We sell homeware and want a white table-top jewelry box with a glazed lid and one drawer below it.
It will stand on dressers and hold rings, earrings, chains and a watch or bracelet.

1. Volume: 20,000 a year.
2. Closed, over everything that sticks out: at most 220 mm wide, 230 mm deep and 155 mm high. Empty mass: at most 1.4 kg.
3. Upper level: at least eight separate places of 35 x 50 mm or more, and one long place of at least 40 x 160 mm, all at least 25 mm deep.
4. Drawer: one open space of at least 150 x 150 x 35 mm.
5. Floors, walls and partitions that touch jewelry must be soft and pale grey.
6. With the lid shut, the clear view must be at least 140 mm wide and 140 mm deep at its middle. The pane must take a 20 N thumb press.
7. The lid must lift with 3 N or less and stay open by itself at 90 to 105 degrees. Open, it must take a 5 N backward push at its free edge without damage.
8. With 0.5 kg spread in it, the drawer must come out 120 mm, still carried by the box and clear of the table, with 5 N or less. It must also come right out for emptying. Its handle must take a 20 N tug.
9. Each level holds 0.5 kg. Loaded or empty, the box must not tip when the lid stands open or the drawer is 120 mm out.
10. Use is indoors and dry. The box must not mark the dresser, or slide in normal opening.
11. White outside, with gold-coloured handles. No screw heads, raw edges or joint lines may show on the front, sides or top, except the gaps round the lid and drawer.

# The design

## What the loads come to

The pane weighs 19.2 x 18.7 x 0.2 cm x 2.5 g/cm³ = 180 g. With its frame and handle the lid comes to about 0.3 kg, or 3 N. Its centre lies about half-way from hinge to handle, so lifting takes about 1.5 N.

The hard case is the push on the open lid. At 95 degrees the lid's centre is about 25 mm behind the hinge pins, and its free edge is 197 mm from them. The moment is 5 x 197 + 3 x 25 = 1,060 Nmm.

The drawer weighs about 3 N, or 8 N loaded. It needs support at 120 mm out, yet must come free.

## Stacking two levels

The box is 200 mm wide and its case 195 mm deep. From the table up:

- feet, 3 mm
- case, 111 mm: a 56 mm drawer bay (base included) and 55 mm for the upper level
- lid, 24.5 mm, over a 0.3 mm gap at the hinges

That makes 138.8 mm. Three partitions run front to back, at the centre and 44 mm either side. Two cross partitions stop at the right-hand one. This gives nine places at least 41 x 57 mm, and a long one of 46.5 x 179 mm. All are 30 mm deep.

## Choices weighed

| Question | Chosen | Alternative | Why it loses |
|---|---|---|---|
| Walls | 6 mm MDF | 9 mm MDF | The 6 mm boards weigh about 0.57 kg; half as much again takes the box to about 1.5 kg |
| | | Solid beech | At 0.3 % per point of moisture, a 52 mm drawer wall swells 0.6 mm over four points, most of its 1 mm clearance |
| Lid stop | Ribbon | Hinges with a stop | Screws sit 3 mm from the faces of a 6 mm edge: 1,060 / (2 x 3) = 177 N a hinge, pulling them out |
| Drawer guide | Waxed MDF on the base | Ball slides | They need a release before the drawer comes out |
| Pane | 2 mm glass | 2 mm acrylic | It scratches, and bows about 3.5 mm under 20 N; glass bows 0.15 mm |
| Corners | Mitred rebate | Butt joint | A board edge shows through the paint |

## A lid that stops without prying its hinges loose

The ribbon runs from the left case wall to a screw in the lid's left side. Taut at 95 degrees, it pulls 47 mm from the pins: 1,060 / 47 = 22.6 N. Its section is 10 x 0.2 mm, so the mean stress is 11 MPa. Its glued tail is 20 x 10 mm, which gives a mean of 0.11 MPa. But the taut ribbon pulls about 50 degrees off its upright tail, so one edge takes more: ribbon and glue are to be tested at 22.6 N.

The ribbon is on one side, so the left hinge takes most of the reaction: 22.6 x (94 + 68) / 136 = 27 N. This loads the lid's hinge screws in shear and presses the leaf against the wood. The hinges are sold for a lid of 0.6 kg a pair, so whether one takes 27 N isn't shown and needs a test.

The hinge recess is cut only in the lid, 2.4 mm high. The 0.3 mm rear gap lets the lid come down on its front edge first, without binding behind.

## Holding the pane

The rim has a 3 mm ledge, 5.3 mm below the top face. The pane bears on 2 mm of it, so a press goes into wood and not into the sealant. The lid top closes over the pane with 0.3 mm to spare, and is mitred into the rim so that the seam falls on the corner.

For 20 N over a 10 mm radius, stress = 3 x 20 / (2π x 2²) x [1.22 ln(2 x 183 / (π x 10)) + 0.435] = 8 MPa. That is low for annealed glass under a short load: its characteristic strength is 45 MPa.

The window is 165 mm wide and 165 mm deep, with a half-round rear as styling. It hides part of the two back corners.

## A drawer that hangs on its own back edge

The tray is 187 mm wide in a 188 mm bay, and has 1 mm above it. Primer takes about 0.16 mm of the clearance in width and 0.12 mm in height. The front overlaps the sides' cut-back edges, which hides the side clearance and stops the drawer when it closes.

At 120 mm out the tray tips over the base's front edge until its rear top edge meets the middle floor. The rear is then 60.5 mm behind that edge and the front face 126.5 mm ahead, so the front drops 1 x 126.5 / 60.5 = 2.1 mm. It has 3.5 mm to the table. Without the 3 mm feet it would touch as soon as it tipped, at about 85 mm out.

The loaded centre is about 35 mm ahead of the edge. The rear presses up with 8 x 35 / 60 = 4.7 N and the edge carries 12.7 N. At a friction of 0.2 the pull is 3.5 N.

The middle floor, 3 mm MDF, sags about 0.3 mm with 5 N at its centre, or 0.1 mm with the load spread over the places. Creep (kdef 2.25) takes the spread load's sag to 0.1 x 3.25 = 0.3 mm, so it stays clear of the shut drawer.

## One handle, used both ways up

The same steel U serves twice. On the lid its fold is at the bottom, for a finger to lift. On the drawer it faces down, for a fingertip to hook behind. A 20 N tug at the outer leaf's tip gives 20 x 19.4 / (40 x 1.2² / 6) = 40 MPa at the fold, well under DC01's yield of at least 140 MPa. Screws enter from inside.

## Pieces and how they are made

| Pieces | Material | Process | What it asks of the shape |
|---|---|---|---|
| Case walls, lid rim, drawer walls | MDF 6 mm | Sawn, CNC routed; edge pilots drilled in a jig | Joints cut from the inner face; grooves half the thickness; 1 mm corner radii |
| Lid top | MDF 3 mm | Routed | 45-degree edge; at least 12.5 mm of border |
| Base, middle floor, drawer bottom | MDF 3 mm | Sawn in stacks | Rectangles, 0.5 mm short in each groove or rebate |
| Linings, partitions | Card 1 and 2 mm, velvet 0.5 mm | Steel-rule dies, folded and glued | Flat blanks, straight folds |
| Handles | Steel DC01, 1.2 mm | Progressive die, tumbled, painted | One shape; 1.8 mm inside bend radius |

Show faces are primed, filled at the seams and sprayed white. The tray walls, base and bay sides are primed and waxed; the middle floor and drawer bottom stay bare.

Bought: the pane, two 20 x 15 mm hinges, screws, a washer, threaded bosses, ribbon, foam tape and four rubber feet.

## Order of assembly

1. Glue both floors and the fixed front to the back, then close with the sides.
2. Lay the pane on the upturned lid top and glue the rim round it. Turn the lid upright before the sealant sets, so that the pane settles on its ledge. Glue up the drawer.
3. Mask the pane, fill, sand and paint.
4. Line the case: floor, long partitions, front and back linings over their ends, side linings, cross partitions.
5. Fit the handles, ribbon and opened hinges, and line the drawer.
6. Hold the lid at 95 degrees, glue the ribbon's tail taut behind the left lining, and screw the hinges to the case.
7. Add the feet, wax the drawer and bay, and slide the drawer in.

## Check against the brief

| Need | Verdict |
|---|---|
| 1. Volume | Suits the processes above; not costed |
| 2. Size, mass | Met: 200 x 209 x 138.8 mm, about 1.2 kg |
| 3. Upper places | Met: nine small and one long, 30 mm deep |
| 4. Drawer space | Met: 171 x 171 x 43.5 mm |
| 5. Soft surfaces | Met: pale grey velvet on floors, walls and partitions |
| 6. View, press | Met: 165 x 165 mm; 8 MPa against 45 MPa |
| 7. Lid | Met by calculation for lift (1.5 N) and angle (95 degrees). Push missed: an empty box tips at about 2 N. The ribbon, its glue, its screw and the left hinge are still to be tested: the screw bites only 3.8 mm of MDF, estimated to hold 90 N |
| 8. Drawer | Travel met, with the table reached at about 139 mm. Handle met at 40 MPa against 140 MPa. The 3.5 N pull is to be tested, as it rests on the wax |
| 9. Load, tipping | Met. Floors sag about 0.3 mm under 0.5 kg. Empty, lid open: 3 x 35 Nmm against 9 x 90. Drawer loaded and out: 8 x 38 against 9 x 90 |
| 10. Dresser | Rubber feet; grip to be tested, and whether they stain lacquer |
| 11. Looks | Met by the joints, white boards and gold-painted handles; seam filling to be tested |

Trade-offs I accept:

- The drawer has no outward stop, so a careless pull brings it right out.
- With the lid shut, the ribbon hangs in the middle left-hand place and takes about 6 mm of its width.
- The handle's 7.6 mm mouth takes only a fingertip.
- The lid has no latch or gasket, and the 0.3 mm rear gap can let in dust.

One thing I don't accept: a push of (9 x 90 - 3 x 35) / 311 = 2.3 N on the open lid's edge tips an empty box back, onto its glass. Before release the box must get a support that folds out behind it as the lid opens: the 5 N push needs one at least (5 x 311 - 9 x 90 + 3 x 35) / 12 = 71 mm behind the rear feet, and within the closed depth of 230 mm a fixed one could stand only about 30 mm behind them. Still to be worked out are how the lid drives it out, what locks it while it carries the box's whole 12 N, and how it folds into the 21 mm left behind the hinges. The model doesn't have this fold-out support yet.

design.py (build123d, millimetres) builds the pieces and their assembly, and ends with product, the parts list, where each made piece names the folder of its shop programs. Its other words: bodies: what moves as one, the first standing still; joins: how the copies of a body hold; joints: a tree, each at 0 in the pose drawn; stops: copies that meet at the end of a range; order: each copy with the way it comes from, and how far; show: about six seconds of the product at work; comes_out: pulls right out; slings: cloth or cord fast to two bodies; carries: the load of its use; yearly: how many are made in a year; spec: the ratings, loads, sizes and flows of such a product.

FILE: design.py
"""Jewelry box of painted MDF, lined with velvet: a glazed lid with a ribbon stay, and one drawer."""
from collections import namedtuple
from math import atan, degrees

from build123d import *


# Boards and joints
WIDTH, DEPTH = 200, 195
WALL, PANEL = 6, 3  # stock MDF sheets
CUT = WALL / 2  # depth of grooves and rebates
FIT = 0.3  # room for glue
PANEL_ROOM = 0.5  # round sawn panels, so that the corners close
GROOVE = PANEL + FIT
EASE = 0.5  # edges of the show faces, broken by sanding before paint
CORNER_R = 1  # inside corners keep the cutter's radius
IN_W, IN_D = WIDTH - 2 * WALL, DEPTH - 2 * WALL

# Case; heights count from its underside
CASE_H, BAY_H = 111, 56
FRONT_H = CASE_H - BAY_H
NOTCH = 5  # the sides are cut back for the drawer front
FLOOR_W, MIDDLE_D = WIDTH - 2 * (CUT + PANEL_ROOM), DEPTH - 2 * (CUT + PANEL_ROOM)  # middle floor
FLOOR_D = DEPTH - NOTCH - CUT - 2 * PANEL_ROOM  # the base ends behind the drawer front
PAD_D, PAD_TIP, PAD_T, PAD_INSET = 10, 8.4, 3, 12  # rubber feet keep the drawn drawer off the table

LID_H = 24.5
WINDOW, BORDER = 165, 17.5
WINDOW_FRONT = BORDER - DEPTH / 2
ARCH_Y = WINDOW_FRONT + WINDOW / 2
GLASS, GLASS_ROOM = 2, 1
LEDGE = PANEL + FIT + GLASS  # the pane lies on a ledge of the rim, so far under the top face

HINGE_L, HINGE_X = 20, 68
LEAF_W, LEAF_T, KNUCKLE, PIN, HINGE_PLAY = 7.5, 0.7, 2.7, 1.3, 0.1
HINGE_HOLES, HOLE_OUT, LEAF_HOLE, LEAF_SINK = (-6, 6), 4.6, 2.3, 3.7
PIN_BACK = HOLE_OUT - WALL / 2  # puts the screws in the middle of the edge
REAR_GAP = 0.3  # under the lid at the hinges, so that it shuts at the front without binding
RECESS_W, RECESS_H = HINGE_L + 2 * CORNER_R, KNUCKLE - REAR_GAP
SCREW_D, SCREW_L, SCREW_HEAD = 2, 10, 4  # countersunk wood screw
SCREW_SEAT = LEAF_T + (SCREW_HEAD - LEAF_SINK - KNUCKLE) / 2  # top of its head, from the pin
PILOT_D, PILOT_L = 1.4, 11
PILOTS_X = [side * HINGE_X + x for side in (-1, 1) for x in HINGE_HOLES]

# Ribbon stay on the left wall: glued behind the liner, screwed to the lid, taut when the lid stands open
OPEN = 95
RIBBON_W, RIBBON_T, TUCK, LOOP = 10, 0.2, 20, 6
RIBBON_END = 12  # doubled under the washer
STAY_Y, STAY_UP = 23, 11  # place of the screw on the lid's side
STAY_Z = REAR_GAP + STAY_UP
STAY_D, STAY_L, STAY_HEAD, STAY_HEAD_H = 2.2, 4.5, 4.2, 1.8  # pan-head screw
STAY_PILOT_D, STAY_PILOT_L = 1.5, 4.4
WASHER_D, WASHER_T = 5, 0.3  # ISO 7089 M2

# Drawer
PLAY = 1  # running clearance in width and in height
DRAWER_LIFT = 0.5  # of its front, over the case's underside
DRAWER_H = BAY_H - PLAY - DRAWER_LIFT
TRAY_W, TRAY_H = IN_W - PLAY, BAY_H - PLAY - PANEL
TRAY_IN = TRAY_W - 2 * WALL  # square inside
TRAY_LIP = 4  # under the bottom's groove
HOUSING_X = (TRAY_W - WALL) / 2
DRAWER_GROOVE = PANEL + TRAY_LIP - DRAWER_LIFT
TRAVEL = TRAY_IN + WALL

# Pulls
PULL_R, PULL_DEPTH, PULL_T, PULL_BEND = 20, 10, 1.2, 1.8
PULL_DROP = 2  # from the drawer's top edge to the fold
PULL_HOLES, PULL_HOLE_UP = (-7, 7), 9
BOSS_D, BOSS_L, BOSS_HOLE = 4.2, 4, 4.5  # M3 clinch standoffs, flush inside the pull, reach into the wall
BOLT_D, BOLT_L, BOLT_HEAD = 3, 6, 6.72  # ISO 10642 M3
DRAWER_HOLE_UP = DRAWER_H - PULL_DROP - PULL_HOLE_UP

# Lining: velvet on card; the floors' cut edges lie under the wall liners
VELVET, CARD, CORE, HEM = 0.5, 1, 2, 15
FLOOR_LINER_T, LINER_T, DIVIDER_T = CARD + VELVET, CARD + 2 * VELVET, CORE + 2 * VELVET
TAPE_L, TAPE_W, TAPE_UP = 165, 25, 2  # double-sided, as thick as the hem: holds the card to the wall
LINER_DROP = 0.5  # under the rims
LINER_H = FRONT_H - PANEL - FLOOR_LINER_T - LINER_DROP
TRAY_LINER_H = TRAY_H - TRAY_LIP - PANEL - FLOOR_LINER_T - LINER_DROP
LINED_W, LINED_D = IN_W - 2 * LINER_T, IN_D - 2 * LINER_T
DIVIDER_H = 30
SLOT_W = DIVIDER_T + FIT  # half laps, and housings for the dividers' ends
COLUMNS = (-44, 0, 44)
ROWS = (-30, 30)

# Wall liners and dividers are strips along x, with the velvet folded over the top and down the back by the hem.
Strip = namedtuple("Strip", "start end height core hem slots slot_z", defaults=(CARD, HEM, (), (0, 0)))
LONG_LINER = Strip((FIT - IN_W) / 2, (IN_W - FIT) / 2, LINER_H, slots=COLUMNS, slot_z=(0, DIVIDER_H))
SIDE_LINER = Strip((FIT - LINED_D) / 2, (LINED_D - FIT) / 2, LINER_H)
TRAY_LINER = Strip(LINER_T + (FIT - TRAY_IN) / 2, (TRAY_IN - FIT) / 2, TRAY_LINER_H)  # four alike, each butts on the next
END_DIVIDER = Strip(VELVET + (FIT - IN_D) / 2, (IN_D - FIT) / 2 - VELVET, DIVIDER_H, CORE, DIVIDER_H)
DIVIDER = END_DIVIDER._replace(slots=ROWS, slot_z=(DIVIDER_H / 2, DIVIDER_H))
CROSS = Strip((FIT - LINED_W) / 2, COLUMNS[-1] - DIVIDER_T / 2, DIVIDER_H, CORE, DIVIDER_H, COLUMNS[:-1], (0, DIVIDER_H / 2))

ON_EDGE = (Align.CENTER, Align.MIN, Align.MIN)
ON_FACE = (Align.CENTER, Align.CENTER, Align.MIN)


def panel(length, width, thickness):
    with BuildPart() as part:
        Box(length, width, thickness, align=ON_FACE)
    return part.part


# Boards lie with the show face on z = 0, and walls have their lower edge on y = 0.
def board(length, height, thickness=WALL, align=ON_EDGE):
    with BuildPart() as part:
        Box(length, height, thickness, align=align)
        chamfer(part.edges().group_by(Axis.Z)[0], EASE)
    return part.part


def mitre(plane, edge, rebate):
    """The waste of a mitred rebate, which leaves the seam on the corner."""
    with BuildPart() as waste:
        with BuildSketch(plane):
            Polygon((edge, 0), (edge, WALL), (edge - CUT, WALL), (edge - CUT, CUT), align=None)
            with Locations((edge, WALL)):
                Rectangle(rebate, CUT, align=Align.MAX)
        extrude(amount=WIDTH, both=True)
    return waste.part


def groove(y, length=WIDTH, width=GROOVE):
    """The waste of a groove along a wall, from y upward."""
    with BuildPart() as waste:
        with Locations((0, y, WALL - CUT)):
            Box(length, width, CUT, align=ON_EDGE)
    return waste.part


def wall(length, height, rebate):
    """Fronts and backs are rebated by a whole wall, and the sides go into them."""
    with BuildPart() as part:
        add(board(length, height))
        end = mitre(Plane.XZ, length / 2, rebate)
        add([end, end.mirror(Plane.YZ)], mode=Mode.SUBTRACT)
    return part.part


def make_left_side():
    with BuildPart() as part:
        add(wall(DEPTH, CASE_H, CUT + FIT))
        add([groove(0, width=PANEL), groove(BAY_H)], mode=Mode.SUBTRACT)
        with BuildSketch():
            with Locations((-DEPTH / 2, 0)):
                RectangleRounded(2 * NOTCH, 2 * BAY_H, CORNER_R)
        extrude(amount=WALL, mode=Mode.SUBTRACT)
    return part.part


def make_right_side():
    return make_left_side().mirror(Plane.YZ)


def make_back():
    with BuildPart() as part:
        add(wall(WIDTH, CASE_H, WALL))
        add([groove(0, width=PANEL), groove(BAY_H)], mode=Mode.SUBTRACT)
        with Locations(*[Location((x, CASE_H, WALL / 2), (-90, 0, 0)) for x in PILOTS_X]):
            Hole(PILOT_D / 2, PILOT_L)
    return part.part


def make_front():
    with BuildPart() as part:
        add(wall(WIDTH, FRONT_H, WALL))
        add(groove(0, width=PANEL), mode=Mode.SUBTRACT)
    return part.part


def make_floor():
    return panel(FLOOR_W, FLOOR_D, PANEL)


def make_middle_floor():
    return panel(FLOOR_W, MIDDLE_D, PANEL)


def rim(length, rebate):
    with BuildPart() as part:
        add(wall(length, LID_H, rebate))
        add(mitre(Plane.YZ, LID_H, LEDGE), mode=Mode.SUBTRACT)  # the lid top seats on the mitre alone, and shuts the pane in
    return part.part


def make_lid_side():
    return rim(DEPTH, CUT + FIT)


def make_lid_stay_side():
    with BuildPart() as part:
        add(make_lid_side())
        with Locations((STAY_Y, STAY_UP, WALL)):
            Hole(STAY_PILOT_D / 2, STAY_PILOT_L)
    return part.part


def make_lid_front():
    with BuildPart() as part:
        add(rim(WIDTH, WALL))
        with Locations(*[(x, PULL_HOLE_UP, WALL) for x in PULL_HOLES]):
            CounterSinkHole(BOSS_HOLE / 2, BOLT_HEAD / 2, counter_sink_angle=90)
    return part.part


def make_lid_back():
    with BuildPart() as part:
        add(rim(WIDTH, WALL))
        with BuildSketch():
            with Locations((-HINGE_X, 0), (HINGE_X, 0)):
                RectangleRounded(RECESS_W, 2 * RECESS_H, CORNER_R)
        extrude(amount=WALL, mode=Mode.SUBTRACT)
        with Locations(*[Location((x, RECESS_H, WALL / 2), (90, 0, 0)) for x in PILOTS_X]):
            Hole(PILOT_D / 2, PILOT_L)
    return part.part


def make_lid_top():
    with BuildPart() as part:
        add(board(WIDTH, DEPTH, PANEL, ON_FACE))
        with BuildSketch():
            Rectangle(WIDTH, DEPTH)
        extrude(amount=PANEL, taper=45, mode=Mode.INTERSECT)  # mitred into the rim
        with BuildSketch() as window:
            with Locations((0, ARCH_Y)):
                Circle(WINDOW / 2)
                Rectangle(WINDOW, WINDOW / 2, align=(Align.CENTER, Align.MAX))
            fillet(window.vertices().group_by(Axis.Y)[0], CORNER_R)
        extrude(amount=PANEL, mode=Mode.SUBTRACT)
    return part.part


def make_drawer_front():
    with BuildPart() as part:
        add(board(WIDTH, DRAWER_H))
        add(groove(DRAWER_GROOVE, 2 * HOUSING_X), mode=Mode.SUBTRACT)
        with Locations((-HOUSING_X, 0, WALL - CUT), (HOUSING_X, 0, WALL - CUT)):
            Box(WALL + FIT, DRAWER_H, CUT, align=ON_EDGE, mode=Mode.SUBTRACT)  # housings for the sides
        with Locations(*[(x, DRAWER_HOLE_UP, WALL) for x in PULL_HOLES]):
            CounterSinkHole(BOSS_HOLE / 2, BOLT_HEAD / 2, counter_sink_angle=90)
    return part.part


def make_drawer_side():
    with BuildPart() as part:
        add(board(TRAY_IN + 2 * CUT, TRAY_H))
        add(groove(TRAY_LIP), mode=Mode.SUBTRACT)
    return part.part


def make_drawer_back():
    with BuildPart() as part:
        add(board(TRAY_W, TRAY_H))
        add(groove(TRAY_LIP), mode=Mode.SUBTRACT)
        with Locations((-HOUSING_X, 0, WALL - CUT), (HOUSING_X, 0, WALL - CUT)):
            Box(WALL, TRAY_H, CUT, align=ON_EDGE, mode=Mode.SUBTRACT)  # rebates for the sides
    return part.part


def make_drawer_bottom():
    side = TRAY_IN + 2 * (CUT - PANEL_ROOM)
    return panel(side, side, PANEL)


def make_pull():
    """A U with half-round leaves: the fold lies on z = 0, the rear leaf's back on y = 0."""
    with BuildPart() as part:
        with BuildSketch(Plane.YZ):
            with Locations((-PULL_DEPTH / 2, PULL_R)):
                RectangleRounded(PULL_DEPTH, 2 * PULL_R, PULL_BEND + PULL_T)
                RectangleRounded(PULL_DEPTH - 2 * PULL_T, 2 * (PULL_R - PULL_T), PULL_BEND, mode=Mode.SUBTRACT)
        extrude(amount=PULL_R, both=True)
        with BuildSketch(Plane.XZ):
            Circle(PULL_R)
        extrude(amount=PULL_DEPTH, mode=Mode.INTERSECT)
        with Locations(*[Location((x, 0, PULL_HOLE_UP), (-90, 0, 0)) for x in PULL_HOLES]):
            Hole(BOSS_D / 2, PULL_T)
    return part.part


def fold_height(strip):
    return strip.height - strip.core / 2 - VELVET


def strip_card(strip):
    with BuildPart() as part:
        with BuildSketch(Plane.YZ.offset(strip.start)):
            Rectangle(strip.core, fold_height(strip), align=(Align.CENTER, Align.MIN))
        extrude(amount=strip.end - strip.start)
        for x in strip.slots:
            with Locations((x, 0, strip.slot_z[0])):
                Box(SLOT_W, DIVIDER_T, strip.slot_z[1] - strip.slot_z[0], align=ON_FACE, mode=Mode.SUBTRACT)
    return part.part


def strip_velvet(strip):
    thick = strip.core + 2 * VELVET
    with BuildPart() as part:
        with BuildSketch(Plane.YZ.offset(strip.start)):
            SlotCenterToCenter(2 * fold_height(strip), thick, rotation=90)
            SlotCenterToCenter(2 * fold_height(strip), strip.core, rotation=90, mode=Mode.SUBTRACT)
            Rectangle(thick, strip.height, align=(Align.CENTER, Align.MAX), mode=Mode.SUBTRACT)  # open below
            with Locations((0, strip.height - strip.hem)):
                Rectangle(thick, strip.height, align=(Align.MIN, Align.MAX), mode=Mode.SUBTRACT)  # end of the hem
        extrude(amount=strip.end - strip.start)
        for x in strip.slots:
            with Locations((x, 0, strip.slot_z[0])):
                Box(SLOT_W, DIVIDER_T, strip.slot_z[1] - strip.slot_z[0], align=ON_FACE, mode=Mode.SUBTRACT)
    return part.part


def make_floor_card(): return panel(IN_W - FIT, IN_D - FIT, CARD)
def make_floor_velvet(): return panel(IN_W - FIT, IN_D - FIT, VELVET)
def make_long_card(): return strip_card(LONG_LINER)
def make_long_velvet(): return strip_velvet(LONG_LINER)
def make_side_card(): return strip_card(SIDE_LINER)
def make_side_velvet(): return strip_velvet(SIDE_LINER)
def make_divider_card(): return strip_card(DIVIDER)
def make_divider_velvet(): return strip_velvet(DIVIDER)
def make_end_divider_card(): return strip_card(END_DIVIDER)
def make_end_divider_velvet(): return strip_velvet(END_DIVIDER)
def make_cross_card(): return strip_card(CROSS)
def make_cross_velvet(): return strip_velvet(CROSS)
def make_tray_floor_card(): return panel(TRAY_IN - FIT, TRAY_IN - FIT, CARD)
def make_tray_floor_velvet(): return panel(TRAY_IN - FIT, TRAY_IN - FIT, VELVET)
def make_tray_wall_card(): return strip_card(TRAY_LINER)
def make_tray_wall_velvet(): return strip_velvet(TRAY_LINER)


# Bought parts
def make_pane():
    return panel(WIDTH - 2 * (CUT + GLASS_ROOM), DEPTH - 2 * (CUT + GLASS_ROOM), GLASS)


def make_liner_tape():
    with BuildPart() as part:
        with Locations((0, CARD / 2, TAPE_UP)):
            Box(TAPE_L, VELVET, TAPE_W, align=ON_EDGE)
    return part.part


def make_foot_pad():
    with BuildPart() as part:
        Cone(PAD_TIP / 2, PAD_D / 2, PAD_T, align=(Align.CENTER, Align.CENTER, Align.MAX))
    return part.part


def hinge_leaf(own):
    """The lower leaf of the shut hinge, with the knuckles listed in own; the pin runs along x."""
    pitch = HINGE_L / 3
    with BuildPart() as part:
        with Locations((0, -LEAF_W, -KNUCKLE / 2)):
            Box(HINGE_L, LEAF_W, LEAF_T, align=ON_EDGE)
        with Locations(*[Location((k * pitch, 0, 0), (0, 90, 0)) for k in own]):
            Cylinder(KNUCKLE / 2, pitch)
        with Locations(*[(k * pitch, 0, 0) for k in (-1, 0, 1) if k not in own]):
            Box(pitch + HINGE_PLAY, 2 * PIN_BACK, KNUCKLE, mode=Mode.SUBTRACT)
        with Locations(*[(x, -HOLE_OUT, LEAF_T - KNUCKLE / 2) for x in HINGE_HOLES]):
            CounterSinkHole(LEAF_HOLE / 2, LEAF_SINK / 2, counter_sink_angle=90)
    return part.part


def make_case_leaf():
    with BuildPart() as part:
        add(hinge_leaf((-1, 1)))
        Cylinder(PIN / 2, HINGE_L, rotation=(0, 90, 0))  # the pin is fast in this leaf
    return part.part


def make_lid_leaf():
    with BuildPart() as part:
        add(hinge_leaf((0,)).mirror(Plane.XY))
        Cylinder((PIN + HINGE_PLAY) / 2, HINGE_L, rotation=(0, 90, 0), mode=Mode.SUBTRACT)
    return part.part


def ribbon_line(drop):
    """Under the shut lid the ribbon runs over the liner, hangs in a loop, and rises to the screw."""
    back, face, top = RIBBON_T / 2, LINER_T + RIBBON_T, RIBBON_T / 2 - LINER_DROP
    return FilletPolyline((back, -LINER_DROP - TUCK), (back, top), (face, top), (face, -drop), (face + LOOP, -drop), (face + LOOP, 0),
                          (back, STAY_Z - RIBBON_END / 2 - 1), (back, STAY_Z), radius=LINER_T / 2)


def make_ribbon():
    """x from the left wall, z from the case's rim. Its free length is the span from liner to screw when the lid stands open."""
    reach = PIN_Y - STAY_Y
    span = (Vector(reach, STAY_Z - KNUCKLE / 2).rotate(Axis.Z, OPEN) - Vector(reach, -LINER_DROP - KNUCKLE / 2)).length
    line = ribbon_line(LINER_H + (TUCK + span - ribbon_line(LINER_H).length) / 2)
    with BuildPart() as part:
        with BuildSketch(Plane.XZ):
            trace(line, RIBBON_T)
            with Locations((RIBBON_T, STAY_Z)):
                Rectangle(2 * RIBBON_T, RIBBON_END)
        extrude(amount=RIBBON_W / 2, both=True)
        with Locations(Location((2 * RIBBON_T, 0, STAY_Z), (0, 90, 0))):
            Hole(STAY_D / 2, 2 * RIBBON_T)
    return part.part


def sleeve(outer, bore, length):
    with BuildPart() as part:
        Cylinder(outer / 2, length, align=ON_FACE)
        Hole(bore / 2)
    return part.part


def make_pull_boss(): return sleeve(BOSS_D, BOLT_D, BOSS_L)
def make_stay_washer(): return sleeve(WASHER_D, STAY_D, WASHER_T)


def make_stay_screw():
    with BuildPart() as part:
        with BuildSketch(Plane.XZ):
            Polygon((0, 0), (0, -STAY_L), (0.2, -STAY_L), (STAY_D / 2, 0.8 * STAY_D - STAY_L), (STAY_D / 2, 0), align=None)
            Rectangle(STAY_HEAD / 2, STAY_HEAD_H, align=Align.MIN)
        revolve(axis=Axis.Z)
        fillet(part.edges().sort_by(Axis.Z)[-1], 0.7)
    return part.part


def countersunk_screw(d, length, head, point, tip):
    with BuildPart() as part:
        with BuildSketch(Plane.XZ):
            Polygon((0, 0), (0, -length), (tip / 2, -length), (d / 2, point - length), (d / 2, (d - head) / 2), (head / 2, 0), align=None)
        revolve(axis=Axis.Z)
    return part.part


def make_hinge_screw(): return countersunk_screw(SCREW_D, SCREW_L, SCREW_HEAD, point=2.4, tip=0.2)
def make_pull_screw(): return countersunk_screw(BOLT_D, BOLT_L, BOLT_HEAD, point=0.3, tip=2.4)


# Places in the product
BACK, LEFT, FRONT, RIGHT = 0, 90, 180, 270
BAY_Z, RIM_Z = PAD_T + BAY_H, PAD_T + CASE_H
LID_Z = RIM_Z + REAR_GAP
TOP_Z = LID_Z + LID_H
LINED_Z = BAY_Z + PANEL + FLOOR_LINER_T
PIN_Y, PIN_Z = DEPTH / 2 + PIN_BACK, RIM_Z + KNUCKLE / 2
LID_DIP = degrees(atan(REAR_GAP / (PIN_Y + DEPTH / 2 - EASE)))  # the shut lid rests on its front edge
LID = Pos(0, PIN_Y, PIN_Z) * Rot(LID_DIP, 0, 0) * Pos(0, -PIN_Y, -PIN_Z)
BAY_Y = NOTCH - DEPTH / 2  # where the drawer front seats
TRAY_Z = PAD_T + PANEL
TRAY_FLOOR_Z = TRAY_Z + TRAY_LIP + PANEL
TRAY = Pos(0, BAY_Y + TRAY_IN / 2)


def upright(side, span, z):
    """Stands a wall on one side of a room that is span across, its show face out."""
    return Rot(0, 0, side) * Pos(0, span / 2, z) * Rot(90, 0, 0)


def against(side, span, z):
    """Stands a liner against the inside of that wall."""
    return Rot(0, 0, side) * Pos(0, (span - LINER_T) / 2, z)


if __name__ == "__main__":
    long_liners = [against(side, IN_D, LINED_Z) for side in (BACK, FRONT)]
    side_liners = [against(side, IN_W, LINED_Z) for side in (LEFT, RIGHT)]
    tray_liners = [TRAY * against(side, TRAY_IN, TRAY_FLOOR_Z + FLOOR_LINER_T) for side in (BACK, LEFT, FRONT, RIGHT)]
    dividers = [Location((x, 0, LINED_Z), (0, 0, 90)) for x in COLUMNS]
    crosses = [Pos(0, y, LINED_Z) for y in ROWS]
    hinges = [Pos(x, PIN_Y, PIN_Z) for x in (-HINGE_X, HINGE_X)]
    leaf_screws = [leaf * Pos(x, -HOLE_OUT, SCREW_SEAT)
                   for leaf in (Pos(0, PIN_Y, PIN_Z), LID * Location((0, PIN_Y, PIN_Z), (0, 180, 0))) for x in PILOTS_X]
    pulls = [LID * Pos(0, -DEPTH / 2, LID_Z), Location((0, BAY_Y - WALL, BAY_Z - PLAY - PULL_DROP), (0, 180, 0))]
    pull_screws = [pull * Location((x, WALL, PULL_HOLE_UP), (-90, 0, 0)) for pull in pulls for x in PULL_HOLES]

    bosses = [pull * Location((x, -PULL_T, PULL_HOLE_UP), (-90, 0, 0)) for pull in pulls for x in PULL_HOLES]
    stay = LID * Location((2 * RIBBON_T - IN_W / 2, STAY_Y, LID_Z + STAY_UP), (0, 90, 0))
    pads = [Pos(0, 0, PAD_T) * place for place in GridLocations(WIDTH - 2 * PAD_INSET, DEPTH - 2 * PAD_INSET, 2, 2)]

    assembly = Compound(children=[
        upright(LEFT, WIDTH, PAD_T) * make_left_side(),  # Left side-1

        upright(RIGHT, WIDTH, PAD_T) * make_right_side(),  # Right side-1
        upright(BACK, DEPTH, PAD_T) * make_back(),  # Back-1
        upright(FRONT, DEPTH, BAY_Z) * make_front(),  # Front-1
        Pos(0, BAY_Y + PANEL_ROOM + FLOOR_D / 2, PAD_T) * make_floor(),  # Floor-1
        Pos(0, 0, BAY_Z) * make_middle_floor(),  # Middle floor-1
        *[place * make_foot_pad() for place in pads],  # Foot pad
        Pos(0, 0, BAY_Z + PANEL) * make_floor_card(),  # Floor card-1
        Pos(0, 0, BAY_Z + PANEL + CARD) * make_floor_velvet(),  # Floor velvet-1
        *[place * make_long_card() for place in long_liners],  # Long card
        *[place * make_long_velvet() for place in long_liners],  # Long velvet
        *[place * make_side_card() for place in side_liners],  # Side card
        *[place * make_side_velvet() for place in side_liners],  # Side velvet
        *[place * make_divider_card() for place in dividers[:-1]],  # Divider card
        *[place * make_divider_velvet() for place in dividers[:-1]],  # Divider velvet
        dividers[-1] * make_end_divider_card(),  # End divider card-1
        dividers[-1] * make_end_divider_velvet(),  # End divider velvet-1
        *[place * make_cross_card() for place in crosses],  # Cross card
        *[place * make_cross_velvet() for place in crosses],  # Cross velvet
        LID * Location((0, 0, TOP_Z), (0, 180, 0)) * make_lid_top(),  # Lid top-1
        LID * upright(FRONT, DEPTH, LID_Z) * make_lid_front(),  # Lid front-1
        LID * upright(BACK, DEPTH, LID_Z) * make_lid_back(),  # Lid back-1
        LID * upright(LEFT, WIDTH, LID_Z) * make_lid_stay_side(),  # Lid stay side-1
        LID * upright(RIGHT, WIDTH, LID_Z) * make_lid_side(),  # Lid side-1
        LID * Pos(0, 0, TOP_Z - LEDGE) * make_pane(),  # Pane-1
        *[place * make_case_leaf() for place in hinges],  # Case leaf
        *[LID * place * make_lid_leaf() for place in hinges],  # Lid leaf
        *[place * make_hinge_screw() for place in leaf_screws],  # Hinge screw
        Pos(-IN_W / 2, STAY_Y, RIM_Z) * make_ribbon(),  # Ribbon-1
        stay * make_stay_washer(),  # Stay washer-1
        stay * Pos(0, 0, WASHER_T) * make_stay_screw(),  # Stay screw-1
        TRAY * upright(FRONT, TRAY_W, PAD_T + DRAWER_LIFT) * make_drawer_front(),  # Drawer front-1
        TRAY * upright(BACK, TRAY_W, TRAY_Z) * make_drawer_back(),  # Drawer back-1
        *[TRAY * upright(side, TRAY_W, TRAY_Z) * make_drawer_side() for side in (LEFT, RIGHT)],  # Drawer side
        TRAY * Pos(0, 0, TRAY_Z + TRAY_LIP) * make_drawer_bottom(),  # Drawer bottom-1
        TRAY * Pos(0, 0, TRAY_FLOOR_Z) * make_tray_floor_card(),  # Tray floor card-1
        TRAY * Pos(0, 0, TRAY_FLOOR_Z + CARD) * make_tray_floor_velvet(),  # Tray floor velvet-1
        *[place * make_tray_wall_card() for place in tray_liners],  # Tray wall card
        *[place * make_tray_wall_velvet() for place in tray_liners],  # Tray wall velvet
        *[place * make_liner_tape() for place in side_liners + long_liners + tray_liners],  # Liner tape
        *[place * make_pull() for place in pulls],  # Pull
        *[place * make_pull_boss() for place in bosses],  # Pull boss
        *[place * make_pull_screw() for place in pull_screws],  # Pull screw
    ])


def made(names, material, finish):
    return {name: {"folder": name.lower().replace(" ", "_"), "material": material, "finish": finish} for name in names}


def copies(name, *numbers):
    return [f"{name}-{n}" for n in numbers]


def put(names, way, travel=20):
    return {"put": [names] if isinstance(names, str) else names, "from": way, "travel": travel}


def glue(name, *others):
    return [[name, other, "glue"] for other in others]


def liner(name, n):
    card = f"{name} card-{n}"
    tape = [put(TAPES[card], DOWN, FRONT_H)] if card in TAPES else []
    return [{"group": f"{name} {n}", "steps": [{"put": [card]}, put(f"{name} velvet-{n}", UP, FRONT_H), *tape]}, put(f"@{name} {n}", UP, FRONT_H)]


def lined(*names):
    return [step for name in names for n in range(1, LINERS[name] + 1) for step in liner(name, n)]


def pull_on(n, mouth):
    """The bosses go in by the mouth of the U, up (1) or down (-1), and are pressed home on a flat anvil before the pull is painted."""
    bosses = {"put": copies("Pull boss", 2 * n - 1, 2 * n), "path": [[0, -BOSS_L - 1, 0], [0, 0, mouth * PULL_R]]}
    return [{"group": f"pull {n}", "steps": [{"put": [f"Pull-{n}"]}, bosses]}, put(f"@pull {n}", FORE), put(copies("Pull screw", 2 * n - 1, 2 * n), AFT)]


UP, DOWN, FORE, AFT, WEST, EAST = [0, 0, 1], [0, 0, -1], [0, -1, 0], [0, 1, 0], [-1, 0, 0], [1, 0, 0]
BOARDS = ["Left side", "Right side", "Back", "Front", "Lid top", "Lid front", "Lid back", "Lid side", "Lid stay side", "Drawer front"]
LINERS = {"Floor": 1, "Divider": 2, "End divider": 1, "Long": 2, "Side": 2, "Cross": 2, "Tray floor": 1, "Tray wall": 4}
HINGE = {"bought": "nickel-plated box hinge 20 x 15 x 0.7, for a lid to 0.6 kg a pair", "material": "brass", "finish": "nickel"}
CASE_WALLS = ["Left side-1", "Right side-1", "Back-1", "Front-1"]
LID_WALLS = ["Lid stay side-1", "Lid side-1", "Lid back-1", "Lid front-1"]
TRAY_WALLS = ["Drawer back-1", "Drawer side-1", "Drawer front-1", "Drawer side-2"]
WALL_CARDS = copies("Side card", 1, 2) + copies("Long card", 1, 2) + copies("Tray wall card", 1, 2, 3, 4)
TAPES = {card: f"Liner tape-{n}" for n, card in enumerate(WALL_CARDS, 1)}

product = {
    "name": "Jewelry box with glazed lid and drawer",
    "yearly": 20000,
    "pieces": {
        **made(BOARDS, "MDF", "#f7f7f9 paint"),
        **made(["Floor", "Drawer back", "Drawer side"], "MDF", "#f7f7f9 paint, waxed"),
        **made(["Middle floor", "Drawer bottom"], "MDF", "MDF"),
        **made([name + " card" for name in LINERS], "card", "card"),
        **made([name + " velvet" for name in LINERS], "fabric", "#dcdada fabric"),
        **made(["Pull"], "steel DC01", "#b98c55 paint"),  # satin gold
        "Pane": {"bought": "float glass 192 x 187 x 2, edges ground", "material": "glass", "finish": "clear", "grams": 180},
        "Case leaf": {**HINGE, "grams": 1.4},
        "Lid leaf": {**HINGE, "grams": 1.0},
        "Hinge screw": {"bought": "WOOD 2x10"},
        "Ribbon": {"bought": "polyester ribbon 10 x 0.2, hot-cut to length", "material": "fabric", "finish": "#dcdada fabric", "grams": 0.3},
        "Stay screw": {"bought": "TAPPING 2.2x4.5", "finish": "nickel"},
        "Stay washer": {"bought": "ISO7089 M2", "finish": "nickel"},
        "Pull boss": {"bought": "STANDOFF M3x4", "finish": "#b98c55 paint"},
        "Pull screw": {"bought": "ISO10642 M3x6", "finish": "zinc steel"},  # with thread lock
        "Liner tape": {"bought": "double-sided foam tape 25 x 0.5, cut to 165", "material": "foam", "finish": "white foam", "grams": 0.4},
        "Foot pad": {"bought": "FOOT 10x3", "finish": "clear"},
    },
    "bodies": {
        "case": [],
        "lid": ["Lid top-1", *LID_WALLS, "Pane-1", "Pull-1", *copies("Pull boss", 1, 2), *copies("Pull screw", 1, 2),
                *copies("Lid leaf", 1, 2), *copies("Hinge screw", 5, 6, 7, 8), "Stay screw-1", "Stay washer-1"],
        "drawer": ["Drawer bottom-1", *TRAY_WALLS, "Pull-2", *copies("Pull boss", 3, 4), *copies("Pull screw", 3, 4), "Tray floor card-1", "Tray floor velvet-1",
                   *copies("Tray wall card", 1, 2, 3, 4), *copies("Tray wall velvet", 1, 2, 3, 4), *copies("Liner tape", 5, 6, 7, 8)],
    },
    "joins": [
        *glue("Back-1", *CASE_WALLS[:2]), *glue("Front-1", *CASE_WALLS[:2]),
        *glue("Floor-1", *CASE_WALLS[:3], *copies("Foot pad", 1, 2, 3, 4)), *glue("Middle floor-1", *CASE_WALLS, "Floor card-1"),
        *glue("Lid back-1", *LID_WALLS[:2]), *glue("Lid front-1", *LID_WALLS[:2]), *glue("Lid top-1", *LID_WALLS),
        *glue("Pane-1", *LID_WALLS),  # neutral-cure silicone in the room round its edge
        *glue("Drawer back-1", *TRAY_WALLS[1::2]), *glue("Drawer front-1", *TRAY_WALLS[1::2]),
        *glue("Drawer bottom-1", *TRAY_WALLS, "Tray floor card-1"),
        *[[f"{name} card-{n + 1}", f"{name} velvet-{n + 1}", "glue"] for name, count in LINERS.items() for n in range(count)],
        *[join for (card, tape), host in zip(TAPES.items(), CASE_WALLS + TRAY_WALLS) for join in glue(tape, card, host)],
        *glue("Floor velvet-1", *copies("Divider card", 1, 2), "End divider card-1", *copies("Cross card", 1, 2)),
        *glue("End divider velvet-1", *copies("Cross card", 1, 2)),
        *glue("Ribbon-1", "Left side-1"),
        *[[f"Pull boss-{n}", f"Pull-{(n + 1) // 2}", "press"] for n in (1, 2, 3, 4)],
    ],
    "joints": [
        {"name": "lid", "type": "hinge", "on": "case", "moves": "lid", "at": [0, PIN_Y, PIN_Z], "axis": WEST, "range": [0, OPEN]},
        {"name": "drawer", "type": "slide", "on": "case", "moves": "drawer", "at": [0, BAY_Y, TRAY_Z], "axis": FORE, "range": [0, TRAVEL], "comes_out": True},
    ],
    "slings": [["Ribbon-1", "case", "lid"]],
    "stops": [
        {"joint": "lid", "at": 0, "between": ["Lid front-1", "Front-1"]},
        {"joint": "drawer", "at": 0, "between": ["Drawer front-1", "Left side-1"]},
    ],
    "order": [
        {"put": ["Back-1"]}, put(["Floor-1", "Middle floor-1"], FORE), put("Front-1", FORE), put("Left side-1", WEST), put("Right side-1", EAST),
        # Case, lid and drawer are each glued up, filled, sanded and painted before anything else goes on
        *lined("Floor", "Divider", "End divider", "Long", "Side", "Cross"),
        {"group": "lid", "steps": [
            {"put": ["Lid top-1"]}, put("Pane-1", DOWN), put("Lid back-1", AFT), put("Lid front-1", FORE), put("Lid stay side-1", WEST), put("Lid side-1", EAST),
            *pull_on(1, 1), put("Ribbon-1", EAST), put("Stay washer-1", EAST), put("Stay screw-1", EAST),
            # The hinges come whole, and stand open while their screws are driven
            put(copies("Lid leaf", 1, 2) + copies("Case leaf", 1, 2), DOWN), put(copies("Hinge screw", 5, 6, 7, 8), DOWN)]},
        put("@lid", UP, FRONT_H),  # the ribbon's tail is glued and tucked in behind the liner, with the lid on a rest at its open angle
        put(copies("Hinge screw", 1, 2, 3, 4), UP),
        put(copies("Foot pad", 1, 2, 3, 4), DOWN),
        {"group": "drawer", "steps": [
            {"put": ["Drawer bottom-1"]}, put("Drawer side-1", WEST), put("Drawer side-2", EAST), put("Drawer back-1", AFT), put("Drawer front-1", FORE),
            *pull_on(2, -1), *lined("Tray floor", "Tray wall")]},
        put("@drawer", FORE, WIDTH),  # after the drawer and its bay are waxed
    ],
    "show": [{"move": {"lid": OPEN}, "seconds": 1.8}, {"move": {"drawer": 120}, "seconds": 1.4},
             {"move": {"drawer": 0}, "seconds": 1.3}, {"move": {"lid": 0}, "seconds": 1.5}],
    "carries": [{"on": ["Floor velvet-1"], "newtons": 5}, {"on": ["Tray floor velvet-1"], "newtons": 5}],
    "spec": {"size": [WIDTH, None, TOP_Z], "grams": 1200, "loads": [{"joint": "lid", "newtons": 5}]},
}
